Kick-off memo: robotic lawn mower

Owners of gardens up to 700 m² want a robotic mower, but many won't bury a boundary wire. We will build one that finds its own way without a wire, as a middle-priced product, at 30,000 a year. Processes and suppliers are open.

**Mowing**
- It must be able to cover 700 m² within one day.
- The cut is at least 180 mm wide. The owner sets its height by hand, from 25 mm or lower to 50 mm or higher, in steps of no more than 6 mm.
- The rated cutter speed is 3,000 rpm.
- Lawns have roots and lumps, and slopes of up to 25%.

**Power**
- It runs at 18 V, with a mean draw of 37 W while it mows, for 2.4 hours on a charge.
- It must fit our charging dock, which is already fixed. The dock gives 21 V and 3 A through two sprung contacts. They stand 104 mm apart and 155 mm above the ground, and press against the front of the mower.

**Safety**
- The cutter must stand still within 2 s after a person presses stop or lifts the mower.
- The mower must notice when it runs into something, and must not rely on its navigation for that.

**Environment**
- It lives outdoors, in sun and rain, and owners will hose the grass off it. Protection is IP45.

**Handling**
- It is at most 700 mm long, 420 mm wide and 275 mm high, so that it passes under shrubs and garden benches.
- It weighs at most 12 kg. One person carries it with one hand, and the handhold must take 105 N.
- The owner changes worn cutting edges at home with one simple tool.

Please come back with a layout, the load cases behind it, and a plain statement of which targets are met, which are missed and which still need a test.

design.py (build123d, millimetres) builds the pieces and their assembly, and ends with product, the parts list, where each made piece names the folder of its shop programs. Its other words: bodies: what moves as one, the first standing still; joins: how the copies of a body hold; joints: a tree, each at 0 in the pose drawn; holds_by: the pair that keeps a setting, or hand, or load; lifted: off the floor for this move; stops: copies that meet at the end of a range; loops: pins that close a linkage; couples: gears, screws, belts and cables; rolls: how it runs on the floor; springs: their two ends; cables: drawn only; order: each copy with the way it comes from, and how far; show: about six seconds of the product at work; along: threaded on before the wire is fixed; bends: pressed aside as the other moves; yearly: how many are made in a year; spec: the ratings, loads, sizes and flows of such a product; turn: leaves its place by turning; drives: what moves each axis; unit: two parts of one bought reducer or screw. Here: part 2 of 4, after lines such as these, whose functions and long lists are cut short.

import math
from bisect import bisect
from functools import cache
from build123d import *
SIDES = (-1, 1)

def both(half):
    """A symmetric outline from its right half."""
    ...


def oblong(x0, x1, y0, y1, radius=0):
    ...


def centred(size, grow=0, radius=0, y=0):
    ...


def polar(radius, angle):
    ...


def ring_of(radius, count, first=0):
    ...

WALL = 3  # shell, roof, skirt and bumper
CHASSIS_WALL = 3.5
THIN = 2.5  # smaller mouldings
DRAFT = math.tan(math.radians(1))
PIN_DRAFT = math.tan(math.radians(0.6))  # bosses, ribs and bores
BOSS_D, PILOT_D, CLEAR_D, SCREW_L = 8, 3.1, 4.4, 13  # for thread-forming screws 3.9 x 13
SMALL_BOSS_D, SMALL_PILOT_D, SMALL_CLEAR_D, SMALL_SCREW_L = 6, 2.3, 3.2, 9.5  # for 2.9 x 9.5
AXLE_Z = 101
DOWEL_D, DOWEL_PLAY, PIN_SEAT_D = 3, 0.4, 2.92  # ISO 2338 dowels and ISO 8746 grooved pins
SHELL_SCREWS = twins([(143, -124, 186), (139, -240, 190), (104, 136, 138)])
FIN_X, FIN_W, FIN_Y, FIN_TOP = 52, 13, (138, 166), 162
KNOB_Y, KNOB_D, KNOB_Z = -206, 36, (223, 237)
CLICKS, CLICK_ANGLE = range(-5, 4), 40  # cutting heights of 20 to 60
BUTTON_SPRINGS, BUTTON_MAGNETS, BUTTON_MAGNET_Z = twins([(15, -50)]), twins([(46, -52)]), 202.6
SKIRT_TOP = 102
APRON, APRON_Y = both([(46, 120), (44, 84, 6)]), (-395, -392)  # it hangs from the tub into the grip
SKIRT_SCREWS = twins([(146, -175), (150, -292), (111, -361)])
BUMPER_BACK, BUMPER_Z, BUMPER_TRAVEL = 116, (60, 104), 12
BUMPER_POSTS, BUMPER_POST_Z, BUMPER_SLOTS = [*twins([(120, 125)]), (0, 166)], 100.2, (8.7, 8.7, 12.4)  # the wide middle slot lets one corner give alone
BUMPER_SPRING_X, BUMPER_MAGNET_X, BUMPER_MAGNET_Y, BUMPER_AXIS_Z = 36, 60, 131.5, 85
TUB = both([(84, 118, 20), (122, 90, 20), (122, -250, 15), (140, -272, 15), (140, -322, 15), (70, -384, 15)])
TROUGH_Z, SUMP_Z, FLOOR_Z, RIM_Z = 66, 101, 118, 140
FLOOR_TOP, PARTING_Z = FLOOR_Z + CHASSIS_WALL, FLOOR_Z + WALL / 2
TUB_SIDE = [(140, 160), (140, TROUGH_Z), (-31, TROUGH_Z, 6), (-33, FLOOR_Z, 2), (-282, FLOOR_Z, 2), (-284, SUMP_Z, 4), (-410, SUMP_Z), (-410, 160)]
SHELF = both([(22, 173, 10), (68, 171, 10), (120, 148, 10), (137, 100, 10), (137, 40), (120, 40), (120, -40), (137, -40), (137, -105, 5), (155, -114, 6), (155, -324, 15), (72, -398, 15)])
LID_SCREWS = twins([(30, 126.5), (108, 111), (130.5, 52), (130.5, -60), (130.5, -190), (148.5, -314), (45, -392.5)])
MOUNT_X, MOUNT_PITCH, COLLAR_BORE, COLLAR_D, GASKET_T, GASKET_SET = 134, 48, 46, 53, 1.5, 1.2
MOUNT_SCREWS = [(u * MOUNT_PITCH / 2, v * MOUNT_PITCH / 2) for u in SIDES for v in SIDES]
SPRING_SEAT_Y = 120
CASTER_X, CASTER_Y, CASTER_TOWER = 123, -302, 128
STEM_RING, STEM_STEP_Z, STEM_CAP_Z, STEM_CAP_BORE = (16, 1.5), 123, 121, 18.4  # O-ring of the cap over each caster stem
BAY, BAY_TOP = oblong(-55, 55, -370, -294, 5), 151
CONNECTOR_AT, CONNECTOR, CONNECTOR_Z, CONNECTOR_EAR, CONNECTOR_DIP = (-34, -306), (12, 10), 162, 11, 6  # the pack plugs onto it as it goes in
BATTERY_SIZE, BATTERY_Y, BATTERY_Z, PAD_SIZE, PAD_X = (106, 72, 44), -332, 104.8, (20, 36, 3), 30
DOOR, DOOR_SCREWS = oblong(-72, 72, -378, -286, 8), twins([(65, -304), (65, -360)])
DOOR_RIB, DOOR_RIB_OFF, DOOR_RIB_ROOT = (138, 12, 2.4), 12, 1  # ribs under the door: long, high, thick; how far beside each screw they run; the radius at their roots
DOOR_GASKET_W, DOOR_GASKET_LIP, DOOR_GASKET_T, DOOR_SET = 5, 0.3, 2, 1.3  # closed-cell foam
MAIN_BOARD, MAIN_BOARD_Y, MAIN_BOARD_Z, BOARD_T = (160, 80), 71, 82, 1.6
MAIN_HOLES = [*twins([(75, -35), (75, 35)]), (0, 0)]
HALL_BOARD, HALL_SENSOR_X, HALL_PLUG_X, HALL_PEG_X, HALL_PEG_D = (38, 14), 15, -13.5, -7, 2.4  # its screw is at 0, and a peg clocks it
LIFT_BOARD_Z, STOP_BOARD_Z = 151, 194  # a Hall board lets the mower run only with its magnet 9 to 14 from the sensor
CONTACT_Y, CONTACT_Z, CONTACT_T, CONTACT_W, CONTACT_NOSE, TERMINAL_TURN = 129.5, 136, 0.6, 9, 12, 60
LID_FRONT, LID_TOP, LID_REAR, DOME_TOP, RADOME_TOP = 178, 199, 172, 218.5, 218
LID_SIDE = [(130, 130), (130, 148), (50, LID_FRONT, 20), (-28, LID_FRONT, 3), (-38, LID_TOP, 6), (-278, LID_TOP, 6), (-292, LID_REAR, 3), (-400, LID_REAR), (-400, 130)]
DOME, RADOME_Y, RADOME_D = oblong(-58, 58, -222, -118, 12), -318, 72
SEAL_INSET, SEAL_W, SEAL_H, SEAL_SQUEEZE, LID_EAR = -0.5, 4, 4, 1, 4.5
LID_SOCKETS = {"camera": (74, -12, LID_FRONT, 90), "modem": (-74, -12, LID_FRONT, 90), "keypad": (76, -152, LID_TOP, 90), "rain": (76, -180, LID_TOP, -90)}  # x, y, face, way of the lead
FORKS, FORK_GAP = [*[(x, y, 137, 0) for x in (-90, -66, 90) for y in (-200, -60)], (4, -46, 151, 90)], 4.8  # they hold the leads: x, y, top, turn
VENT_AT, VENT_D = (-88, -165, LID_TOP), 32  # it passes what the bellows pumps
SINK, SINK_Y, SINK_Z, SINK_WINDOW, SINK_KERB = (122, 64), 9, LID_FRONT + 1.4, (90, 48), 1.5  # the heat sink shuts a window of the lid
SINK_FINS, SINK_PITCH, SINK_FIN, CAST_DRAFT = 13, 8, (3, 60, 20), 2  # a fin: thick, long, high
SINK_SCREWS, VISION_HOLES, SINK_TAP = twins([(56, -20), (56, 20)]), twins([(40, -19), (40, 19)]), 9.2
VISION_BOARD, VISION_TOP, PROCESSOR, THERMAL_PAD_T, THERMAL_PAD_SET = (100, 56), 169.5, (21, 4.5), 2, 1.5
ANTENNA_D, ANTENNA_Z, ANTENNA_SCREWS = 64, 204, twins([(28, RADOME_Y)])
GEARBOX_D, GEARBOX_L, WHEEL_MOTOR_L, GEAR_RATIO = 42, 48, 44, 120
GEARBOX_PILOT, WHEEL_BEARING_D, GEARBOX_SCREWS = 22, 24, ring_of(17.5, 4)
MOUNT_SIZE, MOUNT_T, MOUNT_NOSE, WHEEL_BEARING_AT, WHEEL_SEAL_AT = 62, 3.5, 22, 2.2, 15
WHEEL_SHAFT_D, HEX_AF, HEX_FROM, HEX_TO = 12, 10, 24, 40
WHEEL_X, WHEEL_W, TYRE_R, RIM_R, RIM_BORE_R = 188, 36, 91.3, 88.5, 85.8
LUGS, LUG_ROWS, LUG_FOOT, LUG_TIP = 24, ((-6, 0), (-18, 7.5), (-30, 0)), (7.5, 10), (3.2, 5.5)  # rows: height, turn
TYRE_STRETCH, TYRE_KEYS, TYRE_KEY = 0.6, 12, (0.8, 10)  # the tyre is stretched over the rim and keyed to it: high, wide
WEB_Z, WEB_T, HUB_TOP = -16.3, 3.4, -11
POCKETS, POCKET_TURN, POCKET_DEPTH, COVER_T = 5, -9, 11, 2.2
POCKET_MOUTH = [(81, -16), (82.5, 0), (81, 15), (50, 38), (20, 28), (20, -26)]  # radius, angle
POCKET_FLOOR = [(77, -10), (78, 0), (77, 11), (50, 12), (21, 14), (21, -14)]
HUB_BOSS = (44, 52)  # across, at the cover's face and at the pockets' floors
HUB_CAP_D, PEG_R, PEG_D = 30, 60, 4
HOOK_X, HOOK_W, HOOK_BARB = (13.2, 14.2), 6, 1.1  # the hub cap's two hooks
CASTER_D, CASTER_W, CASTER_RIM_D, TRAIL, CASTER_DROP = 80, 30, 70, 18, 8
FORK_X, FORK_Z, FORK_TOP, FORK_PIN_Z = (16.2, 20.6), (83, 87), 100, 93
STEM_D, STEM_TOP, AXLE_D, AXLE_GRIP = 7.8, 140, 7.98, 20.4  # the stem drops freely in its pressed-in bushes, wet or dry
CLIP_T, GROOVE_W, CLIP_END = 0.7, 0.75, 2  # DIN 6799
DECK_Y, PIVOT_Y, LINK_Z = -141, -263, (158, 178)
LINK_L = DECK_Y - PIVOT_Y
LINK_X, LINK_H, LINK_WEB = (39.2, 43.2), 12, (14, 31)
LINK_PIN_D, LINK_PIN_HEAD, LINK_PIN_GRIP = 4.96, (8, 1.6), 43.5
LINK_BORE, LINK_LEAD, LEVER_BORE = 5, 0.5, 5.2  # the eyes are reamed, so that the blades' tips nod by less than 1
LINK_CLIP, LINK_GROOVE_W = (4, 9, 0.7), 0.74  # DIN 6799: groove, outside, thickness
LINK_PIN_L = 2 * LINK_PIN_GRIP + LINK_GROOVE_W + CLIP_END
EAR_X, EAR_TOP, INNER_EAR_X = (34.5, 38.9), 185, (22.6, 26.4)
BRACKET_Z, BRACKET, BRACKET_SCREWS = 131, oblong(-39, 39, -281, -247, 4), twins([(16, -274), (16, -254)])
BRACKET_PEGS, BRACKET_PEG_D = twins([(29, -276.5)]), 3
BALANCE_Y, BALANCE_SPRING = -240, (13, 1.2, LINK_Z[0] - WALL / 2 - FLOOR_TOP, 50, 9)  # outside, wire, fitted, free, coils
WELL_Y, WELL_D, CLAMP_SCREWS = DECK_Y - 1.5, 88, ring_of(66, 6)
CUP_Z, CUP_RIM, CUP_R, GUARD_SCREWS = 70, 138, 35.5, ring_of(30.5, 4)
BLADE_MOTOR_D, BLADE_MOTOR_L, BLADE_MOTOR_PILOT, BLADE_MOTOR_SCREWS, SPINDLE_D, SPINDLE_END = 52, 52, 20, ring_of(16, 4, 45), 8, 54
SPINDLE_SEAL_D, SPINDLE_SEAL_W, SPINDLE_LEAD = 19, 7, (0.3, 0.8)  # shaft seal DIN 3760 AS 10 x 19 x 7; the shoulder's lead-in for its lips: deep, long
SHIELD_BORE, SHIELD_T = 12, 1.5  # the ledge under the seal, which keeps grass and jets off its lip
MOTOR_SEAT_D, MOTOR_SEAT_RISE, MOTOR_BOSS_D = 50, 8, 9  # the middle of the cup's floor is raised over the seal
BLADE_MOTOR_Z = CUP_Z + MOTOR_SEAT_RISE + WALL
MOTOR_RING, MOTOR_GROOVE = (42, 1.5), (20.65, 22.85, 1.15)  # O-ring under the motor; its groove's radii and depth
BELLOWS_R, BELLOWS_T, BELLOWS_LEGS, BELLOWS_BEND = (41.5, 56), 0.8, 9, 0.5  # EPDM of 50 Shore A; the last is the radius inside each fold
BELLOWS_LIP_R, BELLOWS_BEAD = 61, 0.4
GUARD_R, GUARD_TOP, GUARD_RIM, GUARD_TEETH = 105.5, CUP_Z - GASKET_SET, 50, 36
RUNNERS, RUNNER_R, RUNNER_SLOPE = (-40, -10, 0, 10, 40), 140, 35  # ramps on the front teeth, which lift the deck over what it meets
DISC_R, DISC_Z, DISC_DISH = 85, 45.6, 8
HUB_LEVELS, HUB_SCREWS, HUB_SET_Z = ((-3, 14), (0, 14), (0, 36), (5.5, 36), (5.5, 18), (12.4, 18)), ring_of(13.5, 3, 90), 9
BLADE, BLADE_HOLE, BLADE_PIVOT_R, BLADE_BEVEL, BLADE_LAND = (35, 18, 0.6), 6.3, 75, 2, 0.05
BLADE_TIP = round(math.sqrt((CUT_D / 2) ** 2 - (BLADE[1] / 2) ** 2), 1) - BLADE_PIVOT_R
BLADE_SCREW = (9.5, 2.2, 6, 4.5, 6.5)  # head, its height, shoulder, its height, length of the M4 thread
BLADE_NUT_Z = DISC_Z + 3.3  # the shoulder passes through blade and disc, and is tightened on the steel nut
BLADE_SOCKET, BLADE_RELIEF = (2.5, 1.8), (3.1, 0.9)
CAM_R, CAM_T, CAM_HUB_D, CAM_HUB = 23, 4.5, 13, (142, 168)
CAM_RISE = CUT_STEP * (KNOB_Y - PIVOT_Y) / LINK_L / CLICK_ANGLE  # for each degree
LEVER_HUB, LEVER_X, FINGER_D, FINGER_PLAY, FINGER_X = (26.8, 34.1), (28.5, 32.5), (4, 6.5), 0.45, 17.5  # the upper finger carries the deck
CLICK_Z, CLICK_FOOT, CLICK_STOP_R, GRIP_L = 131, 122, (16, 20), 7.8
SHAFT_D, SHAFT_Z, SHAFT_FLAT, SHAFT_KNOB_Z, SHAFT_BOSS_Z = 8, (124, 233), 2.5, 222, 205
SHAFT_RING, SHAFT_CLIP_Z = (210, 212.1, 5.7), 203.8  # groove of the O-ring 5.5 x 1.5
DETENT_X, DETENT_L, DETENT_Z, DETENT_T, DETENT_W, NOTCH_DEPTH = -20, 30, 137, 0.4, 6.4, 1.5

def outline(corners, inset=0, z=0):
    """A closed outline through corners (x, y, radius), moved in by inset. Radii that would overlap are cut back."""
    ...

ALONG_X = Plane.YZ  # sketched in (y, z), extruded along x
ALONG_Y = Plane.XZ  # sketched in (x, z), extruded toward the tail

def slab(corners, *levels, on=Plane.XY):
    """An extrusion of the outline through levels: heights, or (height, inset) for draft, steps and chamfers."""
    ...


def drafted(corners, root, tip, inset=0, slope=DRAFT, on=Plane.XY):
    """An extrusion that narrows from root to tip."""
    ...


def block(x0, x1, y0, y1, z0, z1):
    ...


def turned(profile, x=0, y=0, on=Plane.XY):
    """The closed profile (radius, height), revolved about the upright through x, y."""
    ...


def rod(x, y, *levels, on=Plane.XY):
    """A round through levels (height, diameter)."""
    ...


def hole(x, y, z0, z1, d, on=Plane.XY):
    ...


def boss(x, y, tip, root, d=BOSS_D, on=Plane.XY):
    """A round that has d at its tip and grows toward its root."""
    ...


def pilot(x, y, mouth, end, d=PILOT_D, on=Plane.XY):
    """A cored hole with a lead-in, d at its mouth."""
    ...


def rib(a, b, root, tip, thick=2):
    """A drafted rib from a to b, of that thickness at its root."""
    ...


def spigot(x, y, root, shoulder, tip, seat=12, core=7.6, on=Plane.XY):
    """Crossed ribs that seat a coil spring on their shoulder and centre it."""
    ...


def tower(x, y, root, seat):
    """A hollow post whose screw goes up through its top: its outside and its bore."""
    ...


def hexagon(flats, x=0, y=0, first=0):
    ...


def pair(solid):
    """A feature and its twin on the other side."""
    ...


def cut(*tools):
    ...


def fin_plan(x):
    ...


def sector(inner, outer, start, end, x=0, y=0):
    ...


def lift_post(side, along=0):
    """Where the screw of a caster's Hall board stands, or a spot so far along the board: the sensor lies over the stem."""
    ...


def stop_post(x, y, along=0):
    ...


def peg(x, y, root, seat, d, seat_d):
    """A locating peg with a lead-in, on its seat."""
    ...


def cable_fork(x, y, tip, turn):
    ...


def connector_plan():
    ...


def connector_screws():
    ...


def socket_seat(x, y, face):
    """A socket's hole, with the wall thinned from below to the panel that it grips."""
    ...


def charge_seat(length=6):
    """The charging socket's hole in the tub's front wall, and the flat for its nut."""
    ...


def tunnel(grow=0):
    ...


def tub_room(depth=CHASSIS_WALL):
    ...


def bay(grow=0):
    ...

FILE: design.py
def make_chassis_tub():
    inside = SUMP_Z + WALL - 1
    towers = [tower(x, y, FLOOR_Z + 1, seat) for x, y, seat in SHELL_SCREWS]
    with BuildPart() as tub:
        add(slab(TUB, (TROUGH_Z - 1, 1.4), (PARTING_Z, 0), (RIM_Z, 0.3)) & slab(TUB_SIDE, -160, 160, on=ALONG_X))
        add(slab(SHELF, FLOOR_Z, FLOOR_TOP))
        cut(tub_room(), tunnel())
        # outside: motor pads, posts of lid, shell, skirt and bumper, fins of the charging contacts
        add(pair(boss(0, AXLE_Z, MOUNT_X - GASKET_SET, 120, COLLAR_D, ALONG_X)) + [half for y, z in MOUNT_SCREWS for half in pair(boss(y, AXLE_Z + z, MOUNT_X, 120, on=ALONG_X))])
        add([boss(x, y, RIM_Z, PARTING_Z) for x, y in LID_SCREWS] + [post for post, _ in towers] + [boss(x, y, SKIRT_TOP, PARTING_Z) for x, y in SKIRT_SCREWS])
        add([rod(x, y, (BUMPER_POST_Z, 7.9), (BUMPER_Z[1] + 0.2, 8), (BUMPER_Z[1] + 0.2, 10.5), (PARTING_Z, 10.9)) for x, y in BUMPER_POSTS])
        add([rib((side * 4, y), (side * 10, y), PARTING_Z, BUMPER_Z[1] + 0.2) for _, y in BUMPER_POSTS[2:] for side in SIDES])
        add([spigot(side * BUMPER_SPRING_X, BUMPER_AXIS_Z, -116, -SPRING_SEAT_Y, -SPRING_SEAT_Y - 4, on=ALONG_Y) for side in SIDES])
        add([slab(fin_plan(side * FIN_X), (PARTING_Z, -0.2), (FIN_TOP - 0.8, 0.25), (FIN_TOP, 1)) for side in SIDES] + [boss(side * FIN_X, CONTACT_Y, CONTACT_Z, PARTING_Z, SMALL_BOSS_D) for side in SIDES])
        add(slab(APRON, 385, 400, on=ALONG_Y) & drafted(oblong(-50, 50, *APRON_Y), PARTING_Z, SKIRT_TOP - 20, slope=PIN_DRAFT))
        add([rib((x, 128.5), (x, 168), PARTING_Z, FLOOR_TOP + 9) for x in (-14, 14)] + [half for y in (-150, -215) for half in pair(rib((121, y), (152, y), PARTING_Z, FLOOR_TOP + 12))])
        # inside: battery bay, caster towers, seats of boards, bracket, cam and springs, ribs
        add([bay(WALL)] + [boss(x, y, SUMP_Z + 14, inside) for x, y in DOOR_SCREWS])
        add([boss(x, y, CONNECTOR_Z, BAY_TOP + 2, SMALL_BOSS_D) for x, y in connector_screws()])
        add([boss(side * CASTER_X, CASTER_Y, tip, inside, d) for side in SIDES for tip, d in ((CASTER_TOWER, STEM_RING[0]), (STEM_STEP_Z, STEM_CAP_BORE - 0.4))]
            + [boss(*lift_post(side), LIFT_BOARD_Z, inside, 7) for side in SIDES])
        add([feature for side in SIDES for spot in [lift_post(side, HALL_PEG_X)]
             for feature in (peg(*spot, inside, LIFT_BOARD_Z, HALL_PEG_D, 3.6), rib(spot, lift_post(side, -2.8), inside, LIFT_BOARD_Z - 2, 2.4))])
        add([rib((side * (CASTER_X + u * 6), CASTER_Y + v * 6), (side * (CASTER_X + u * 15.5), CASTER_Y + v * 18), inside, CASTER_TOWER - 8) for side in SIDES for u, v in ((1, 0), (0, 1), (0, -1))])
        add([boss(x, MAIN_BOARD_Y + y, MAIN_BOARD_Z, TROUGH_Z + 2, SMALL_BOSS_D) for x, y in MAIN_HOLES])
        add([boss(x, y, BRACKET_Z, PARTING_Z) for x, y in BRACKET_SCREWS] + [boss(x, WELL_Y + y, FLOOR_TOP + 8, PARTING_Z, SMALL_BOSS_D) for x, y in CLAMP_SCREWS])
        add([peg(x, y, PARTING_Z, BRACKET_Z, BRACKET_PEG_D, 4.5) for x, y in BRACKET_PEGS] + [prong for fork in FORKS for prong in cable_fork(*fork)])
        add([boss(0, KNOB_Y, CLICK_Z, PARTING_Z, CAM_HUB_D + 5), drafted(sector(*CLICK_STOP_R, 310, 330, 0, KNOB_Y), CLICK_Z - 2, PARTING_Z, slope=-PIN_DRAFT),
             boss(DETENT_X, KNOB_Y - DETENT_L, DETENT_Z, PARTING_Z, SMALL_BOSS_D), spigot(0, BALANCE_Y, PARTING_Z, PARTING_Z, FLOOR_TOP + 5, core=10)])
        add([half for x in (76, 102) for half in pair(rib((x, -34), (x, -281), PARTING_Z, FLOOR_TOP + 6))] + [half for x in (40, 95) for half in pair(rib((x, -29), (x, 26), TROUGH_Z + 2, TROUGH_Z + 11))])
        # openings and cored holes
        cut(bay(), slab(connector_plan(), (BAY_TOP - 1, -0.5), (BAY_TOP + WALL + 1, -0.5)), hole(0, WELL_Y, FLOOR_Z - 1, FLOOR_TOP + 1, WELL_D), *[bore for _, bore in towers],
            *pair(boss(0, AXLE_Z, 110, MOUNT_X, COLLAR_BORE - 0.4, ALONG_X)), *[drafted(fin_plan(side * FIN_X), FLOOR_Z - 1, FIN_TOP - THIN, THIN - 0.2, PIN_DRAFT) for side in SIDES],
            boss(0, KNOB_Y, FLOOR_TOP, CLICK_Z + 1, CAM_HUB_D + 0.3), charge_seat())
        cut(*[rod(side * CASTER_X, CASTER_Y, (SUMP_Z - 0.1, 10.8), (SUMP_Z + 0.3, 9.92), (SUMP_Z + 9.2, 9.92), (SUMP_Z + 9.2, 9.4), (114, 9.2), (CASTER_TOWER - 9.2, 9.4), (CASTER_TOWER - 9.2, 9.92),
                  (CASTER_TOWER - 0.3, 9.92), (CASTER_TOWER + 0.1, 10.8)) for side in SIDES],
            *[pilot(*lift_post(side), SUMP_Z, LIFT_BOARD_Z - 12, 4) for side in SIDES], *[pilot(*lift_post(side), LIFT_BOARD_Z, LIFT_BOARD_Z - 10, SMALL_PILOT_D) for side in SIDES],
            *[half for y, z in MOUNT_SCREWS for half in pair(pilot(y, AXLE_Z + z, MOUNT_X, 122.5, on=ALONG_X))],
            *[pilot(x, y, RIM_Z, FLOOR_TOP) for x, y in LID_SCREWS], *[pilot(x, y, SKIRT_TOP, FLOOR_Z) for x, y in SKIRT_SCREWS], *[pilot(x, y, BUMPER_POST_Z, FLOOR_Z) for x, y in BUMPER_POSTS],
            *[pilot(x, y, SUMP_Z, SUMP_Z + 11.5) for x, y in DOOR_SCREWS], *[pilot(x, y, BRACKET_Z, FLOOR_TOP - 1) for x, y in BRACKET_SCREWS],
            *[pilot(x, MAIN_BOARD_Y + y, MAIN_BOARD_Z, TROUGH_Z + WALL, SMALL_PILOT_D) for x, y in MAIN_HOLES], *[pilot(x, WELL_Y + y, FLOOR_Z, FLOOR_TOP + 6, SMALL_PILOT_D) for x, y in CLAMP_SCREWS],
            *[pilot(side * FIN_X, CONTACT_Y, CONTACT_Z, FLOOR_TOP, SMALL_PILOT_D) for side in SIDES], pilot(DETENT_X, KNOB_Y - DETENT_L, DETENT_Z, FLOOR_TOP, SMALL_PILOT_D),
            *[pilot(x, y, CONNECTOR_Z, BAY_TOP + 2, SMALL_PILOT_D) for x, y in connector_screws()])
    return tub.part


def lid_body(depth=0):
    with BuildPart() as body:
        add(slab(TUB, (RIM_Z - 4 - depth, 2.8 + depth), (LID_TOP + 5, 6 + depth)) & slab(LID_SIDE, (-160, depth), (160, depth), on=ALONG_X))
        add(drafted(DOME, LID_TOP - 8, DOME_TOP - depth, depth, 2 * DRAFT))  # over the ears of the motor cup
        add(rod(0, RADOME_Y, (LID_REAR - 8, RADOME_D + 4 - 2 * depth), (RADOME_TOP - depth, RADOME_D - 2 * depth)))  # over the satellite antenna
    return body.part


def make_chassis_lid():
    ceiling = RIM_Z + SEAL_H - SEAL_SQUEEZE
    with BuildPart() as lid:
        add(lid_body() & block(-200, 200, -420, 140, ceiling, 240))
        add(slab(TUB, (RIM_Z - 3, -3.2), (RIM_Z, -3.3), (ceiling + THIN, -3.2)))  # channel for the seal
        for x, y in LID_SCREWS:
            inward = (Vector(0, -1) if y > 120 else Vector(0, 1) if y < -380 else Vector(-math.copysign(0.6, x), -0.8) if y > 100 else Vector(-math.copysign(1, x), 0)) * 6
            with BuildSketch(Plane.XY.offset(RIM_Z)):
                with Locations((x + inward.X / 2, y + inward.Y / 2)):
                    SlotCenterToCenter(6, 10.5, rotation=math.degrees(math.atan2(inward.Y, inward.X)))
            extrude(amount=LID_EAR)
        cut(lid_body(CHASSIS_WALL), slab(TUB, (RIM_Z - 4, -1.4), (ceiling, -1.2)) - slab(TUB, (RIM_Z - 5, 4.4), (ceiling + 1, 4.15)))
        add(slab(centred(SINK_WINDOW, SINK_KERB - 0.2, 4.3, SINK_Y), LID_FRONT - 1, SINK_Z - 0.3))  # kerb inside the heat sink's gasket
        add([boss(x, SINK_Y + y, tip, LID_FRONT - 1, SMALL_BOSS_D) for x, y in SINK_SCREWS for tip in (SINK_Z, SINK_Z - 10.5)]
            + [peg(*stop_post(x, y, HALL_PEG_X), LID_TOP - 1, STOP_BOARD_Z, HALL_PEG_D, 3.6) for x, y in BUTTON_MAGNETS]
            + [boss(*stop_post(x, y), tip, LID_TOP - 1, SMALL_BOSS_D) for x, y in BUTTON_MAGNETS for tip in (STOP_BOARD_Z, STOP_BOARD_Z + 10.5)]
            + [boss(x, y, ANTENNA_Z, RADOME_TOP - 1, SMALL_BOSS_D) for x, y in ANTENNA_SCREWS]
            + [boss(0, KNOB_Y, SHAFT_BOSS_Z, DOME_TOP - 1, 13)] + [spigot(x, y, LID_TOP - 1, LID_TOP - 1, LID_TOP + 4) for x, y in BUTTON_SPRINGS])
        add([half for y in (-85, -130, -200, -245) for half in pair(rib((62, y), (116, y), LID_TOP - 1, LID_TOP - 9, 1.6))])
        cut(*[hole(x, y, RIM_Z - 1, RIM_Z + LID_EAR + 0.5, CLEAR_D + 0.4) for x, y in LID_SCREWS], *[socket_seat(*spot[:3]) for spot in LID_SOCKETS.values()],
            drafted(centred(SINK_WINDOW, 0, 3, SINK_Y), SINK_Z, LID_FRONT - 4, slope=-DRAFT),
            *[boss(*stop_post(x, y, HALL_PLUG_X), LID_TOP - 2, STOP_BOARD_Z, 8) for x, y in BUTTON_MAGNETS],  # room for the tails of the plugs
            hole(*VENT_AT[:2], LID_TOP - 5, LID_TOP + 1, VENT_D + 0.3), rod(0, KNOB_Y, (SHAFT_BOSS_Z - 0.1, 10), (SHAFT_BOSS_Z + 1.5, SHAFT_D + 0.2), (DOME_TOP + 1, SHAFT_D + 0.2)),
            *[pilot(x, SINK_Y + y, SINK_Z, SINK_Z - 8.6, SMALL_PILOT_D) for x, y in SINK_SCREWS],
            *[pilot(*stop_post(x, y), STOP_BOARD_Z, STOP_BOARD_Z + 8.6, SMALL_PILOT_D) for x, y in BUTTON_MAGNETS], *[pilot(x, y, ANTENNA_Z, RADOME_TOP - 2, SMALL_PILOT_D) for x, y in ANTENNA_SCREWS])
    return lid.part


def make_lid_seal():
    with BuildPart() as seal:
        add(slab(TUB, (0, SEAL_INSET + 0.8), (1, SEAL_INSET), (SEAL_H - 1, SEAL_INSET), (SEAL_H, SEAL_INSET + 0.8)))
        cut(slab(TUB, (-0.5, SEAL_INSET + SEAL_W - 1.2), (1, SEAL_INSET + SEAL_W), (SEAL_H - 1, SEAL_INSET + SEAL_W), (SEAL_H + 0.5, SEAL_INSET + SEAL_W - 1.2)))
    return seal.part


def make_stem_cap():
    """It shuts the caster's stem out of the sealed room. The Hall board keeps it down."""
    bore, groove = STEM_CAP_BORE / 2, STEM_STEP_Z + 2.3
    inside = [(0, LIFT_BOARD_Z - 1.4), (6.5, LIFT_BOARD_Z - 1.4), (6.7, CASTER_TOWER + 2.6), (8.2, CASTER_TOWER + 1.6), (8.3, groove), (bore, groove), (bore, STEM_CAP_Z + 1), (bore + 0.5, STEM_CAP_Z)]
    outside = [(bore + 1.5, STEM_CAP_Z), (bore + 1.4, groove + 1.2), (9.7, groove + 2.2), (9.6, CASTER_TOWER + 2.5), (8.2, CASTER_TOWER + 4), (8, LIFT_BOARD_Z), (0, LIFT_BOARD_Z)]
    with BuildPart() as cap:
        with BuildSketch(Plane.XZ):
            Polygon(*inside, *outside, align=None)
        revolve(axis=Axis.Z)
    return cap.part


def make_battery_door():
    face, (long, high, thick) = SUMP_Z - DOOR_SET, DOOR_RIB
    with BuildPart() as door:
        add(slab(DOOR, face - WALL, face))
        add([hole(x, y, face, SUMP_Z, BOSS_D) for x, y in DOOR_SCREWS])  # they set the gasket's squeeze
        add(drafted(BAY, face, BATTERY_Z, 0.6) - drafted(BAY, BATTERY_Z + 1, face - 1, 2.5))
        add([rib((x, -368.5), (x, -295.5), face, BATTERY_Z) for x in (-33, -11, 11, 33)])
        add([rib((-long / 2, y), (long / 2, y), face - WALL, face - WALL - high, thick)  # they keep it flat on its gasket from screw to screw
             for _, row in DOOR_SCREWS[::2] for y in (row - DOOR_RIB_OFF, row + DOOR_RIB_OFF)])
        underside = door.faces().filter_by(Plane.XY).group_by(Axis.Z)[1][0]
        fillet([edge for root in underside.inner_wires() for edge in root.edges()], DOOR_RIB_ROOT)
        cut(*[hole(x, y, face - 4, SUMP_Z + 1, CLEAR_D) for x, y in DOOR_SCREWS])
    return door.part


def make_door_gasket():
    with BuildPart() as gasket:
        with BuildSketch():
            add(Face(outline(BAY, -DOOR_GASKET_W)))
            add(Face(outline(BAY, DOOR_GASKET_LIP)), mode=Mode.SUBTRACT)
        extrude(amount=DOOR_GASKET_T, dir=(0, 0, 1))
    return gasket.part


def make_battery_pad():
    with BuildPart() as pad:
        with BuildSketch():
            RectangleRounded(*PAD_SIZE[:2], 3)
        extrude(amount=PAD_SIZE[2])
    return pad.part


def contact_path():
    """The middle line of the charging contact, from its foot over the fin to its nose: y, z."""
    half = CONTACT_T / 2
    back, front, crest = FIN_Y[0] - 0.5 - half, FIN_Y[1] + 0.5 + half, FIN_TOP + half
    return [(CONTACT_Y - 4.5, CONTACT_Z + half), (back, CONTACT_Z + half), (back, crest), (front, crest), (front, crest - CONTACT_NOSE)]


def strip(path, thick, width, radius):
    """A bent strip along a middle line in y and z."""
    with BuildPart() as bent:
        with BuildSketch(Plane.YZ):
            with BuildLine():
                FilletPolyline(*path, radius=radius + thick / 2)
            trace(line_width=thick)
        extrude(amount=width / 2, both=True)
    return bent.part


def make_charging_contact():
    with BuildPart() as contact:
        add(strip(contact_path(), CONTACT_T, CONTACT_W, 2 * CONTACT_T))
        cut(hole(0, CONTACT_Y, CONTACT_Z - 1, CONTACT_Z + 2, SMALL_CLEAR_D))
    return contact.part


def plate(size, thick, holes, d, radius=3):
    with BuildPart() as flat:
        with BuildSketch():
            RectangleRounded(*size, radius)
            with Locations(*holes):
                Circle(d / 2, mode=Mode.SUBTRACT)
        extrude(amount=thick)
    return flat.part


def sink_casting():
    """Its pedestal and its four bosses reach down through the lid's window, and its fins stand in the air under the shell."""
    thick, long, high = SINK_FIN
    with BuildPart() as casting:
        with BuildSketch():
            RectangleRounded(*SINK, 5)
        extrude(amount=THIN, taper=CAST_DRAFT)
        with BuildSketch(Plane.XY.offset(THIN)), GridLocations(SINK_PITCH, 0, SINK_FINS, 1):
            SlotOverall(long, thick, rotation=90)
        extrude(amount=high, taper=CAST_DRAFT)
        with BuildSketch():
            RectangleRounded(PROCESSOR[0] + 2, PROCESSOR[0] + 2, 2)
        extrude(amount=VISION_TOP + PROCESSOR[1] + THERMAL_PAD_SET - SINK_Z, taper=CAST_DRAFT)
        add([rod(x, y, (VISION_TOP - SINK_Z, 6.2), (0, 7)) for x, y in VISION_HOLES])
        for z in (0, THIN):
            face = max(casting.faces().filter_by(Plane.XY).filter_by_position(Axis.Z, z - 0.1, z + 0.1), key=lambda each: each.area)
            fillet([edge for wire in face.inner_wires() for edge in wire.edges()], 0.8)
        cut(*[hole(x, y, -1, THIN + 1, 3.4) for x, y in SINK_SCREWS])
    return casting.part


def make_heat_sink():
    with BuildPart() as sink:
        add(sink_casting())
        cut(*[hole(x, y, VISION_TOP - SINK_Z, VISION_TOP - SINK_Z + SINK_TAP, 3) for x, y in VISION_HOLES])
    return sink.part


def make_sink_gasket():
    with BuildPart() as gasket:
        with BuildSketch():
            add(Face(outline(centred(SINK_WINDOW, SINK_KERB + DOOR_GASKET_W, 9.5))))
            add(Face(outline(centred(SINK_WINDOW, SINK_KERB, 4.5))), mode=Mode.SUBTRACT)
        extrude(amount=DOOR_GASKET_T, dir=(0, 0, 1))
    return gasket.part


def make_main_board():
    return plate(MAIN_BOARD, BOARD_T, MAIN_HOLES, SMALL_CLEAR_D)


def make_vision_board():
    return plate(VISION_BOARD, BOARD_T, VISION_HOLES, SMALL_CLEAR_D)


def make_hall_board():
    with BuildPart() as board:
        add(plate(HALL_BOARD, BOARD_T, [(0, 0)], SMALL_CLEAR_D, 2))
        cut(hole(HALL_PEG_X, 0, 0, BOARD_T, HALL_PEG_D + 0.3))
    return board.part


# ---------------------------------------------------------------- wheel drives and wheels
def make_motor_mount():
    with BuildPart() as mount:
        with BuildSketch():
            RectangleRounded(MOUNT_SIZE, MOUNT_SIZE, 7)
        extrude(amount=MOUNT_T, taper=1)
        add(boss(0, 0, MOUNT_NOSE, 1, 28))
        add(turned([(GEARBOX_D / 2 + 0.2, 0), (GEARBOX_D / 2 + 0.3, -3), (COLLAR_BORE / 2 - 0.6, -3), (COLLAR_BORE / 2 - 0.2, -2.5), (COLLAR_BORE / 2 - 0.2, 0)]))  # pilot in the tub's collar
        add([rib(polar(13, angle), polar(27, angle), 1, MOUNT_T + 8) for angle in range(45, 360, 90)])
        cut(rod(0, 0, (-0.1, WHEEL_BEARING_D + 0.8), (0.3, WHEEL_BEARING_D - 0.06), (WHEEL_BEARING_AT + 6, WHEEL_BEARING_D - 0.06), (WHEEL_BEARING_AT + 6, 20.4), (12.5, 20.2), (WHEEL_SEAL_AT, 20.4),
                (WHEEL_SEAL_AT, 22), (MOUNT_NOSE - 0.6, 22), (MOUNT_NOSE + 0.1, 22.6)))  # seats of the 6901 bearing and the 12 x 22 x 7 seal
        with Locations(*[(x, y, MOUNT_T) for x, y in MOUNT_SCREWS]):
            Hole(CLEAR_D / 2)
        with Locations(*[(x, y, MOUNT_T) for x, y in GEARBOX_SCREWS]):
            Hole(1.7)
    return mount.part


def make_mount_gasket():
    with BuildPart() as gasket:
        with BuildSketch():
            Circle(COLLAR_D / 2 + 0.5)
            Circle(COLLAR_BORE / 2, mode=Mode.SUBTRACT)
        extrude(amount=GASKET_T)
    return gasket.part


def tyre_keys(seat, first, slope):
    """On the inner half of the seat, rim and tyre take turns to key into each other; the keys' ends hold the tyre both ways."""
    high, wide = TYRE_KEY
    key = drafted(oblong(seat - high, seat + high, -wide / 2, wide / 2), WEB_Z - WEB_T / 2, -WHEEL_W, slope=slope)
    return [key.rotate(Axis.Z, 360 * (k + first) / TYRE_KEYS) for k in range(TYRE_KEYS)]


def make_wheel_rim():
    middle, socket = WEB_Z - WEB_T / 2, MOUNT_X + HEX_FROM - WHEEL_X
    with BuildPart() as rim:
        with BuildSketch(Plane.XZ):
            Polygon((0, WEB_Z - WEB_T), (RIM_BORE_R - 0.2, WEB_Z - WEB_T), (RIM_BORE_R, -WHEEL_W), (RIM_R - 0.2, -WHEEL_W), (RIM_R, middle),
                    (RIM_R - 0.2, 0), (RIM_BORE_R, 0), (RIM_BORE_R - 0.2, WEB_Z), (0, WEB_Z), align=None)
        revolve(axis=Axis.Z)
        add(tyre_keys(RIM_R, 0, PIN_DRAFT))
        cut(*tyre_keys(RIM_R, 0.5, -PIN_DRAFT))
        add(rod(0, 0, (socket, 17.4), (middle, 17.8), (HUB_TOP, 17.5)))
        add([rib(polar(24, angle), polar(RIM_BORE_R + 0.5, angle), middle, 3 - WHEEL_W, 2.4) for angle in range(POCKET_TURN + 18, 360, 36)])
        add([rib(polar(8, angle), polar(25, angle), middle, socket + 1, 2.2) for angle in range(POCKET_TURN + 18, 360, 72)])
        cut(slab(hexagon(HEX_AF + 0.1), (socket - 0.1, -0.6), (socket + 0.5, -0.15), (socket + HEX_TO - HEX_FROM, 0)), hole(0, 0, socket, 0, 6.4))
        cut(*[hole(x, y, WEB_Z - 5, WEB_Z + 1, PEG_D + 0.3) for x, y in ring_of(PEG_R, POCKETS, POCKET_TURN)])
    return rim.part


def make_wheel_tyre():
    middle, bore, band = WEB_Z - WEB_T / 2, RIM_R - TYRE_STRETCH, TYRE_R - TYRE_STRETCH  # as moulded
    with BuildPart() as tyre:
        with BuildSketch(Plane.XZ):
            Polygon((bore + 0.2, -WHEEL_W), (band - 0.6, -WHEEL_W), (band, 1 - WHEEL_W), (band, -1), (band - 0.6, 0), (bore + 0.2, 0), (bore, middle), align=None)
        revolve(axis=Axis.Z)
        cut(*tyre_keys(bore, 0, -PIN_DRAFT))
        add(tyre_keys(bore, 0.5, PIN_DRAFT))
        stud = Solid.make_loft([Plane.YZ.offset(r) * outline(oblong(-w / 2, w / 2, -h / 2, h / 2)) for r, (w, h) in ((band - 0.6, LUG_FOOT), (AXLE_Z, LUG_TIP))], ruled=True)
        add([stud.moved(Location((0, 0, z), turn + 360 * k / LUGS)) for z, turn in LUG_ROWS for k in range(LUGS)])
    return tyre.part


def cover_body(depth=0):
    """The wheel cover's outside, less depth: a disc with five swept pockets round a boss, and a well for the axle screw."""
    with BuildPart() as body:
        add(rod(0, 0, (WEB_Z - depth, 2 * (RIM_BORE_R - 0.9 - depth)), (-depth, 2 * (RIM_BORE_R - 1.1 - depth))))
        pocket = Solid.make_loft([outline([polar(*corner) for corner in POCKET_MOUTH], -depth, 0.5 - 0.5 * depth), outline([polar(*corner) for corner in POCKET_FLOOR], -0.7 * depth, -POCKET_DEPTH - depth)], ruled=True)
        cut(*[pocket.rotate(Axis.Z, POCKET_TURN + 360 * k / POCKETS) for k in range(POCKETS)])
        add(rod(0, 0, (-POCKET_DEPTH - depth - 0.5, HUB_BOSS[1] - 2.4 * depth), (-depth, HUB_BOSS[0] - 1.6 * depth)))
        cut(rod(0, 0, (HUB_TOP + THIN - depth * THIN / COVER_T, HUB_CAP_D - 0.3 + 2 * depth), (1, HUB_CAP_D + 2 * depth)))
    return body.part


def make_wheel_cover():
    with BuildPart() as cover:
        add(cover_body())
        cut(cover_body(COVER_T), hole(0, 0, -20, 0, 6.4), *pair(block(HOOK_X[0] - 1.7, 16, -HOOK_W / 2 - 0.6, HOOK_W / 2 + 0.6, HUB_TOP - 1, HUB_TOP + 3) & hole(0, 0, -20, 0, HUB_CAP_D - 0.3)))
        add([boss(x, y, WEB_Z - 3, -POCKET_DEPTH - 1, PEG_D - 0.2) for x, y in ring_of(PEG_R, POCKETS, POCKET_TURN)])  # they key it to the rim
        add([rib(polar(24, angle), polar(77.5, angle), -POCKET_DEPTH - 0.5, 3 - POCKET_DEPTH, 3) for angle in range(POCKET_TURN - 3, 340, 360 // POCKETS)])
    return cover.part

def make_hub_cap():
    r, foot, (inner, outer), catch = HUB_CAP_D / 2 - 0.4, HUB_TOP + THIN, HOOK_X, HUB_TOP - 0.15
    hook = [(inner - 0.1, -2), (inner, catch - 2.6), (outer - 0.2, catch - 2.6), (outer + HOOK_BARB, catch - 0.4), (outer + HOOK_BARB, catch), (outer, catch), (outer, -2)]
    with BuildPart() as cap:
        with BuildSketch(Plane.XZ):
            Polygon((0, -0.6), (r - 3.5, -0.6), (r - 2.5, 0.4), (r - 0.8, 0.4), (r, -0.4), (r - 0.1, foot + 0.6), (r - 0.6, foot), (r - 1.6, foot), (r - 1.8, -2.4), (0, -2.4), align=None)
        revolve(axis=Axis.Z)
        cut(*pair(drafted(oblong(10, 17, -HOOK_W / 2 - 1.3, HOOK_W / 2 + 1.3), foot - 1, -2.4)))
        add(pair(slab(hook, -HOOK_W, HOOK_W, on=ALONG_Y) & drafted(oblong(10, 17, -HOOK_W / 2, HOOK_W / 2), -1, catch - 3)))
    return cap.part


# ---------------------------------------------------------------- casters
def make_caster_fork():
    under, over = FORK_Z
    axle = CASTER_D / 2
    leg_side = [(13, under + 1), (9 - TRAIL, axle - 9, 7), (-9 - TRAIL, axle - 9, 7), (-30, under + 1)]
    with BuildPart() as fork:
        add(drafted(oblong(-FORK_X[1], FORK_X[1], -30, 13, 2), under, over))
        add(pair(slab(leg_side, 10, 30, on=ALONG_X) & slab(oblong(*FORK_X, -40, 20), (under + 0.5, 0), (axle - 10, 0.55))))
        add(boss(0, 0, FORK_TOP, over - 1, 15.4))
        add([rib((0, -5), (0, -27), over - 1, over + 5, 3), rib((0, 5), (0, 12), over - 1, over + 5, 3)])
        cut(rod(0, 0, (under + 2, STEM_D - 0.06), (under + 2 + GRIP_L, STEM_D - 0.06), (FORK_TOP - 0.4, STEM_D + 0.1), (FORK_TOP + 0.1, 9)), hole(-TRAIL, axle, -30, 30, 8.05, ALONG_X), hole(0, FORK_PIN_Z, -10, 10, DOWEL_D, ALONG_X))
    return fork.part


def grooved(d, length, grooves, groove_d, ends=0.5):
    """Levels of a pin with chamfered ends and grooves (from, to)."""
    return [(0, d - 2 * ends), (ends, d), *[level for a, b in grooves for level in ((a, d), (a, groove_d), (b, groove_d), (b, d))], (length - ends, d), (length, d - 2 * ends)]


STEM_FOOT = FORK_Z[0] + 2
STEM_GROOVE = CASTER_TOWER + 1 + CASTER_DROP - STEM_FOOT
AXLE_L = 2 * (AXLE_GRIP + GROOVE_W + CLIP_END)


def end_grooves(length):
    return [(CLIP_END, CLIP_END + GROOVE_W), (length - CLIP_END - GROOVE_W, length - CLIP_END)]


def make_caster_stem():
    with BuildPart() as stem:
        add(rod(0, 0, *grooved(STEM_D, STEM_TOP - STEM_FOOT, [(STEM_GROOVE, STEM_GROOVE + GROOVE_W)], 6)))
        cut(hole(0, FORK_PIN_Z - STEM_FOOT, -5, 5, DOWEL_D, ALONG_X))
    return stem.part


def make_caster_axle():
    with BuildPart() as axle:
        add(rod(0, 0, *grooved(AXLE_D, AXLE_L, end_grooves(AXLE_L), 6)))
    return axle.part


def make_caster_rim():
    half, r = CASTER_W / 2, CASTER_RIM_D / 2
    side = [(9, 0), (9.1, half - 7), (10.96, half - 7), (10.96, half - 0.4), (11.4, half), (13.4, half), (13.6, THIN / 2), (r - 2.6, THIN / 2), (r - 2.4, half), (r - 0.2, half), (r, 1), (r + 1.5, 1)]
    with BuildPart() as rim:
        with BuildSketch(Plane.XZ):
            Polygon(*side, *[(u, -v) for u, v in side[:0:-1]], align=None)  # seats for two 608 bearings
        revolve(axis=Axis.Z)
        add([rib(polar(12.5, angle), polar(r - 1.5, angle), 0, way * (half - 2), 1.8) for angle in range(0, 360, 60) for way in SIDES])
    return rim.part


def make_caster_tyre():
    half, r = CASTER_W / 2, CASTER_RIM_D / 2
    with BuildPart() as tyre:
        with BuildSketch(Plane.XZ):
            with BuildLine():
                Polyline((CASTER_D / 2 - 3.5, half), (r - 0.2, half), (r, 1), (r + 1.5, 1), (r + 1.5, -1), (r, -1), (r - 0.2, -half), (CASTER_D / 2 - 3.5, -half))
                crown = ThreePointArc((CASTER_D / 2 - 0.6, 3 - half), (CASTER_D / 2, 0), (CASTER_D / 2 - 0.6, half - 3))
                TangentArc(crown @ 0, (CASTER_D / 2 - 3.5, -half), tangent=-(crown % 0))
                TangentArc(crown @ 1, (CASTER_D / 2 - 3.5, half), tangent=crown % 1)
            make_face()
        revolve(axis=Axis.Z)
    return tyre.part


# ---------------------------------------------------------------- cutting deck
def upright(y, root, tip, foot, across=EAR_X, radius=7):
    """A drafted plate that carries link pins."""
    side = [(y - foot, root), (y - radius, tip, radius - 0.5), (y + radius, tip, radius - 0.5), (y + foot, root)]
    return slab(side, 20, 45, on=ALONG_X) & drafted(oblong(*across, y - 30, y + 30), root, tip + 1, slope=PIN_DRAFT)


def eyes(y, z, outer):
    """The reamed eyes of one pin, with a lead-in at both outer faces."""
    mouth = LINK_BORE + 2 * LINK_LEAD
    return rod(y, z, (-outer - 1, mouth + 2), (LINK_LEAD - outer, LINK_BORE), (outer - LINK_LEAD, LINK_BORE), (outer + 1, mouth + 2), on=ALONG_X)


def ear_face(z, root):
    """How far out the outer face of an upright lies at that height."""
    return EAR_X[1] - PIN_DRAFT * (z - root)


def bracket_moulding():
    with BuildPart() as bracket:
        add(slab(BRACKET, BRACKET_Z, BRACKET_Z + WALL))
        add([*pair(upright(PIVOT_Y, BRACKET_Z + 1, EAR_TOP, 11)), upright(PIVOT_Y, BRACKET_Z + 1, LINK_Z[0] + 7, 9, INNER_EAR_X)])
        add(drafted(oblong(-36, 36, PIVOT_Y - 1.3, PIVOT_Y + 1.3), BRACKET_Z + 1, LINK_Z[0] - 8, slope=PIN_DRAFT))
        cut(*[hole(x, y, BRACKET_Z - 1, BRACKET_Z + 4, CLEAR_D) for x, y in BRACKET_SCREWS], hole(0, BALANCE_Y, BRACKET_Z - 1, BRACKET_Z + 4, 18))
        with BuildSketch(Plane.XY.offset(BRACKET_Z)):  # a slot and a hole for the tub's pegs
            with Locations(BRACKET_PEGS[0]):
                SlotCenterToCenter(1, BRACKET_PEG_D + 0.2)
            with Locations(BRACKET_PEGS[1]):
                Circle(BRACKET_PEG_D / 2 + 0.1)
        extrude(amount=WALL, mode=Mode.SUBTRACT)
    return bracket.part


def make_link_bracket():
    with BuildPart() as bracket:
        add(bracket_moulding())
        cut(*[eyes(PIVOT_Y, z, ear_face(z, BRACKET_Z + 1)) for z in LINK_Z])
    return bracket.part


def link_moulding():
    half = LINK_H / 2
    with BuildPart() as link:
        with BuildSketch(Plane.YZ):
            with Locations((LINK_L / 2, 0)):
                SlotCenterToCenter(LINK_L, LINK_H)
        extrude(amount=LINK_X[1] + 1, both=True)
        add(Compound(pair(slab(oblong(*LINK_X, -10, LINK_L + 10), (-half - 1, 0.1), (0, 0), (half + 1, 0.1)))), mode=Mode.INTERSECT)
        add(block(-LINK_X[0] - 1, LINK_X[0] + 1, *LINK_WEB, -WALL / 2, WALL / 2))
        add([spigot(0, BALANCE_Y - PIVOT_Y, 0, 0, -5.5, core=10), rib((-LINK_X[0] - 1, LINK_WEB[1] - 2), (LINK_X[0] + 1, LINK_WEB[1] - 2), 0, half - 0.2, WALL)])
    return link.part


def make_deck_link():
    with BuildPart() as link:
        add(link_moulding())
        cut(*[eyes(y, 0, LINK_X[1]) for y in (0, LINK_L)])
    return link.part


def link_pin_levels(d):
    """From the pin's point to its head, without its groove."""
    head, high = LINK_PIN_HEAD
    return [(0, d - 1.6), (1, d), (LINK_PIN_L, d), (LINK_PIN_L, head), (LINK_PIN_L + high - 0.4, head), (LINK_PIN_L + high, head - 0.8)]


def make_link_pin():
    with BuildPart() as pin:
        add(rod(0, 0, *link_pin_levels(LINK_PIN_D)))
        cut(turned([corner[:2] for corner in oblong(LINK_CLIP[0] / 2, LINK_PIN_D, CLIP_END, CLIP_END + LINK_GROOVE_W)]))
    return pin.part


def cup_room(depth=THIN):
    return rod(0, 0, (CUP_Z + depth * WALL / THIN, 2 * (CUP_R - depth)), (CUP_RIM + bool(depth), 2 * (CUP_R + 1.2 - depth)))


def motor_seat():
    """The raised middle of the cup's floor. The motor stands on it, and the collar of the spindle's seal hangs under it."""
    collar, outer, floor, ceiling, lean = SPINDLE_SEAL_D / 2 + THIN, MOTOR_SEAT_D / 2, CUP_Z + WALL, CUP_Z + MOTOR_SEAT_RISE, DRAFT * MOTOR_SEAT_RISE
    with BuildPart() as seat:
        with BuildSketch(Plane.XZ) as section:
            Polygon((0, CUP_Z), (collar, CUP_Z), (collar + lean, ceiling), (outer - THIN, ceiling), (outer - THIN + lean, CUP_Z), (outer + 2, CUP_Z), (outer + 2, floor),
                    (outer + lean, floor), (outer, BLADE_MOTOR_Z), (0, BLADE_MOTOR_Z), align=None)
            fillet(section.vertices().filter_by_position(Axis.Y, floor - 1, ceiling + 1).filter_by_position(Axis.X, collar, outer + 1), THIN / 2)
        revolve(axis=Axis.Z)
        add([boss(x, y, CUP_Z, ceiling + 1, MOTOR_BOSS_D) for x, y in BLADE_MOTOR_SCREWS])
        add([rib((x / 2, y / 2), (x, y), ceiling + 1, CUP_Z, MOTOR_BOSS_D - 2) for x, y in BLADE_MOTOR_SCREWS])  # they join the screws' bosses to the collar
    return seat.part


def spindle_bore():
    """Seats of the 10 x 19 x 7 seal and of the motor's pilot, which shuts the seal in. One core forms both."""
    ledge, grip, pilot_d = CUP_Z + SHIELD_T, SPINDLE_SEAL_D - 0.06, BLADE_MOTOR_PILOT + 0.1
    back = ledge + SPINDLE_SEAL_W
    return rod(0, 0, (ledge, grip), (back - 1, grip), (back + 0.4, pilot_d), (BLADE_MOTOR_Z - 0.4, pilot_d), (BLADE_MOTOR_Z + 0.1, pilot_d + 1))


def cup_moulding():
    with BuildPart() as cup:
        add(cup_room(0))
        add(slab(oblong(-EAR_X[1] - 0.3, EAR_X[1] + 0.3, -13, 13, 2), CUP_RIM - WALL, CUP_RIM))
        cut(cup_room(), hole(0, 0, CUP_Z - 1, BLADE_MOTOR_Z, MOTOR_SEAT_D))
        add(motor_seat())
        add(pair(upright(0, CUP_RIM, EAR_TOP, 12)))
        add([boss(x, y, CUP_Z + 11, CUP_Z + 1, SMALL_BOSS_D + 0.5) for x, y in GUARD_SCREWS])
        cut(spindle_bore(), *[rod(x, y, (CUP_Z - 1, 4.5), (CUP_Z + WALL / 2, 4.5), (BLADE_MOTOR_Z, 4.7)) for x, y in BLADE_MOTOR_SCREWS],
            *[pilot(x, y, CUP_Z, CUP_Z + 9, SMALL_PILOT_D) for x, y in GUARD_SCREWS],
            turned([corner[:2] for corner in oblong(*MOTOR_GROOVE[:2], BLADE_MOTOR_Z - MOTOR_GROOVE[2], BLADE_MOTOR_Z + 1)]))
    return cup.part


def make_motor_cup():
    with BuildPart() as cup:
        add(cup_moulding())
        cut(*[eyes(0, z, ear_face(z, CUP_RIM)) for z in LINK_Z], hole(0, 0, CUP_Z - 1, BLADE_MOTOR_Z, SHIELD_BORE))
    return cup.part


def bellows_line():
    """The outer face of the bellows' folds, from the foot up: radius, z."""
    low, high = CUP_Z + 3, FLOOR_Z - GASKET_SET - 0.5
    return [(CUP_R + 4, GUARD_TOP), *[(BELLOWS_R[k % 2], low + (high - low) * k / BELLOWS_LEGS) for k in range(BELLOWS_LEGS + 1)]]


def bellows_across():
    """The bellows' wall, measured level."""
    _, start, end, *_ = bellows_line()
    return BELLOWS_T * math.dist(start, end) / (end[1] - start[1])


def bellows_bead(radius, z):
    """A sealing bead on a level face, from that radius inward."""
    return [(radius, z), (radius - 0.3, z + BELLOWS_BEAD), (radius - 1, z + BELLOWS_BEAD), (radius - 1.3, z)]


def make_bellows():
    """Its wall runs evenly round the folds, so that the deck's weight draws it out. One bead seals on the tub's floor, and one on the cup, outside the guard's screws."""
    folds, across, (inner, outer), lip = bellows_line(), bellows_across(), BELLOWS_R, FLOOR_Z - GASKET_SET
    with BuildPart() as bellows:
        with BuildSketch(Plane.XZ) as section:
            Polygon((24, GUARD_TOP), *folds, (outer, lip), (BELLOWS_LIP_R, lip), (BELLOWS_LIP_R, FLOOR_Z), *bellows_bead(BELLOWS_LIP_R - 0.5, FLOOR_Z), (outer - across, FLOOR_Z),
                    *[(r - across, z) for r, z in folds[:0:-1]], (CUP_R + 3.2, CUP_Z), *bellows_bead(CUP_R - 0.2, CUP_Z), (24, CUP_Z), align=None)
            for places, radius in (((outer, inner - across), BELLOWS_BEND + BELLOWS_T), ((outer - across, inner), BELLOWS_BEND)):
                corners = section.vertices().filter_by_position(Axis.Y, folds[1][1] + 1, folds[-1][1] - 1)
                fillet([corner for corner in corners if any(math.isclose(corner.X, r) for r in places)], radius)
        revolve(axis=Axis.Z)
        cut(*[hole(x, y, CUP_Z - 3, CUP_Z + 1, SMALL_BOSS_D + 0.4) for x, y in GUARD_SCREWS])
    return bellows.part


def make_bellows_clamp():
    with BuildPart() as clamp:
        with BuildSketch(Plane.XZ):  # its rib keeps it flat between the screws
            Polygon((57.5, 0), (71, 0), (71, -THIN), (60.2, -THIN), (60, -8.5), (57.8, -8.5), (57.5, -1), align=None)
        revolve(axis=Axis.Z)
        add([hole(x, y, 0, GASKET_SET, SMALL_BOSS_D) for x, y in CLAMP_SCREWS])
        cut(*[hole(x, y, -4, 2, SMALL_CLEAR_D) for x, y in CLAMP_SCREWS])
    return clamp.part


def guard_body(depth=0):
    return rod(0, 0, (GUARD_RIM - 8 - depth, 2 * (GUARD_R - depth)), (GUARD_TOP - 11 - 0.6 * depth, 2 * (GUARD_R - 0.4 - depth)), (GUARD_TOP - 7 - depth, 2 * (GUARD_R - 5 - 0.5 * depth)), (GUARD_TOP - depth, 120))


def guard_gaps(grow=0):
    gap = slab(both([(6.5, GUARD_RIM - 10), (4, GUARD_RIM)]), (GUARD_R - 6, -grow), (GUARD_R + 3, -grow), on=ALONG_Y)
    return [gap.rotate(Axis.Z, 360 * (k + 0.5) / GUARD_TEETH) for k in range(GUARD_TEETH)]


def runner_ramp():
    """The foot and the tip of a runner's ramp: radius, z."""
    foot, low = GUARD_R - 0.8, GUARD_RIM - 8
    return (foot, low), (RUNNER_R, low + (RUNNER_R - foot) * math.tan(math.radians(RUNNER_SLOPE)))


def runner():
    (foot, low), (_, tip) = runner_ramp()
    side = [(foot - 4, low), (foot, low), (RUNNER_R, tip), (RUNNER_R - 0.1, tip + 1.5), (foot - 16, GUARD_TOP - 6.5)]
    return slab(side, -3, 3, on=ALONG_X) & drafted(oblong(-1.6, 1.6, 0, RUNNER_R + 5), low, GUARD_TOP)


def make_blade_guard():
    with BuildPart() as guard:
        add(guard_body())
        add([runner().rotate(Axis.Z, angle) for angle in RUNNERS])
        cut(guard_body(THIN), hole(0, 0, 55, 75, 42), *guard_gaps())
        add([hole(x, y, GUARD_TOP - 1, CUP_Z, SMALL_BOSS_D) for x, y in GUARD_SCREWS])
        cut(*[hole(x, y, 60, 75, SMALL_CLEAR_D) for x, y in GUARD_SCREWS])
    return guard.part


def make_disc_hub():
    with BuildPart() as hub:
        add(rod(0, 0, *HUB_LEVELS))
        cut(rod(0, 0, (-4, SPINDLE_D), (14, SPINDLE_D)), *[hole(x, y, -1, 7, 4) for x, y in HUB_SCREWS], hole(0, HUB_SET_Z, 0, 10, 4, ALONG_X))
        chamfer([edge for edge in hub.edges().filter_by(GeomType.CIRCLE) if (round(edge.center().Z, 1), round(2 * edge.radius)) in (HUB_LEVELS[0], *HUB_LEVELS[2:4], HUB_LEVELS[-1])], 0.4)
    return hub.part


def disc_line(lift=0):
    """The disc's underside from the middle out: radius, z."""
    return [(0, DISC_Z + DISC_DISH + lift), (30 + lift / 4, DISC_Z + DISC_DISH + lift), (46 + lift / 4, DISC_Z + lift), (DISC_R, DISC_Z + lift)]


def make_cutting_disc():
    with BuildPart() as disc:
        with BuildSketch(Plane.XZ):
            Polygon(*disc_line(), *disc_line(WALL)[::-1], align=None)
        revolve(axis=Axis.Z)
        pivots = ring_of(BLADE_PIVOT_R, 3, 30)
        add([boss(x, y, DISC_Z + 6.5, DISC_Z + 1, 12) for x, y in pivots])
        add([rib(polar(37, angle), polar(BLADE_PIVOT_R - 5, angle), DISC_Z + 2.9, DISC_Z + 6.5) - turned([*disc_line(1), (DISC_R, 0), (0, 0)]) for angle in (30, 150, 270)])
        cut(hole(0, 0, 50, 60, HUB_LEVELS[0][1] + 0.1), *[hole(x, y, 50, 60, 4.5) for x, y in HUB_SCREWS], *[hole(x, y, 40, BLADE_NUT_Z, BLADE_SCREW[2] + 0.1) for x, y in pivots],
            *[slab(hexagon(6.94, x, y), BLADE_NUT_Z, DISC_Z + 8) for x, y in pivots])  # traps for M4 nuts
    return disc.part


def make_blade():
    length, width, thick = BLADE
    with BuildPart() as blade:
        with BuildSketch(Plane.YZ.offset(BLADE_TIP - length)):
            Polygon(*both([(width / 2, 0), (width / 2, BLADE_LAND), (width / 2 - BLADE_BEVEL, thick)]), align=None)
        extrude(amount=length)
        Hole(BLADE_HOLE / 2, 2)
    return blade.part


def make_blade_screw():
    (head, high, shoulder, step, thread), (relief_d, relief) = BLADE_SCREW, BLADE_RELIEF
    with BuildPart() as screw:
        add(rod(0, 0, (-step - high, head - 2), (-step - high + 1, head), (-step, head), (-step, shoulder), (0, shoulder), (0, relief_d), (relief, relief_d), (relief, 4),
                (thread - 0.4, 4), (thread, 3.2)))
        cut(slab(hexagon(BLADE_SOCKET[0]), -step - high - 1, -step - high + BLADE_SOCKET[1]))
    return screw.part


# ---------------------------------------------------------------- height setting
def flatted_bore(grip, *mouths, taper=0):
    """A seat for the shaft and its two flats, from the height grip upward, that widens to each mouth."""
    levels = sorted([(grip, 0.85 * taper * GRIP_L), (grip + GRIP_L, -0.15 * taper * GRIP_L), *[(z, 0.3 + PIN_DRAFT * abs(z - grip)) for z in mouths]])
    return rod(0, 0, *[(z, SHAFT_D - 0.06 + 2 * grow) for z, grow in levels]) & slab(oblong(-6, 6, -SHAFT_FLAT, SHAFT_FLAT), *[(z, -grow) for z, grow in levels])


def finger_core(wider=0):
    """The cored hole of the upper finger."""
    return pilot(KNOB_Y - PIVOT_Y, (CAM_T + FINGER_D[1]) / 2 + FINGER_PLAY, LEVER_X[1], FINGER_X + 2.5 - wider, 3 + wider, ALONG_X)


def make_height_lever():
    """Its fingers straddle the cam. The lower link lies on its arm, and is free to lift off."""
    reach, web = KNOB_Y - PIVOT_Y, WALL / 2
    side = [(-6, -6, 5.5), (8, -6), (22, -13, 6), (40, -13, 10), (reach + 5, -7.5, 4), (reach + 5, 10.5, 4), (reach - 6, 10.5, 3), (LINK_WEB[1] + 6, -web), (11, -web, 1), (8, 6, 2), (-6, 6, 5.5)]
    with BuildPart() as lever:
        add(slab(side, *LEVER_X, on=ALONG_X))
        add(rod(0, 0, (LEVER_HUB[0], 10), (LEVER_X[0], 10.1), (LEVER_X[1], 10.1), (LEVER_HUB[1], 10), on=ALONG_X))
        add([boss(reach, way * ((CAM_T + d) / 2 + FINGER_PLAY), FINGER_X, LEVER_X[0] + 1, d, ALONG_X) for way, d in zip(SIDES, FINGER_D)])
        cut(hole(0, 0, 20, 40, LEVER_BORE, ALONG_X), finger_core())
    return lever.part


def cam_face(lift=0, outer=CAM_R + 1):
    """The helical face that lies so far over the middle of the cam's thread."""
    turns = range(-CLICKS[-1] * CLICK_ANGLE - 10, -CLICKS[0] * CLICK_ANGLE + 11, 10)
    return Face.make_surface_from_curves(*[Edge.make_spline([Vector(*polar(r, turn), LINK_Z[0] + lift - turn * CAM_RISE) for turn in turns]) for r in (CAM_HUB_D / 2 - 1.5, outer)])


def make_height_cam():
    low, high = CAM_HUB
    underneath = Solid.extrude(cam_face(), (0, 0, -40))
    with BuildPart() as cam:
        add(boss(0, 0, high, low, CAM_HUB_D))  # the hub is drafted up and down from the thread
        cut(underneath)
        add(boss(0, 0, low, high, CAM_HUB_D - 0.1) & underneath)
        add(Solid.extrude(cam_face(-CAM_T / 2, CAM_R), (0, 0, CAM_T)))
        cut(flatted_bore((low + high - GRIP_L) / 2, low - 0.1, high + 0.1))
    return cam.part


def make_detent_wheel():
    face = CLICK_Z + WALL
    notch = slab(both([(0, face - NOTCH_DEPTH), (NOTCH_DEPTH + 1, face + 1)]), CLICK_STOP_R[0], CAM_R + 1, on=ALONG_X)
    with BuildPart() as wheel:
        add([hole(0, 0, CLICK_Z, face, 2 * CAM_R), rod(0, 0, (CLICK_FOOT, CAM_HUB_D - 0.2), (CLICK_Z + 1, CAM_HUB_D), (CAM_HUB[0], CAM_HUB_D - 0.3)),
             drafted(sector(*CLICK_STOP_R, 170, 190), CLICK_Z - 6, CLICK_Z + 1, slope=-PIN_DRAFT)])
        cut(*[notch.rotate(Axis.Z, 180 - click * CLICK_ANGLE) for click in CLICKS])
        cut(flatted_bore(SHAFT_Z[0], CAM_HUB[0] + 0.1))
    return wheel.part


def make_height_shaft():
    foot, head = SHAFT_Z
    d, (ring_from, ring_to, ring_d) = SHAFT_D, SHAFT_RING
    with BuildPart() as shaft:
        levels = grooved(d, head - foot, [(SHAFT_CLIP_Z - foot, SHAFT_CLIP_Z + GROOVE_W - foot)], 6)
        add(rod(0, 0, *levels))
        cut(turned([(ring_d / 2, ring_from - foot), (d, ring_from - foot), (d, ring_to - foot), (ring_d / 2, ring_to - foot)]))
        cut(*[block(-d, d, side * SHAFT_FLAT, side * d, *span) for side in SIDES for span in ((-1, CAM_HUB[1] + 0.5 - foot), (SHAFT_KNOB_Z - foot, head - foot + 1))])
    return shaft.part
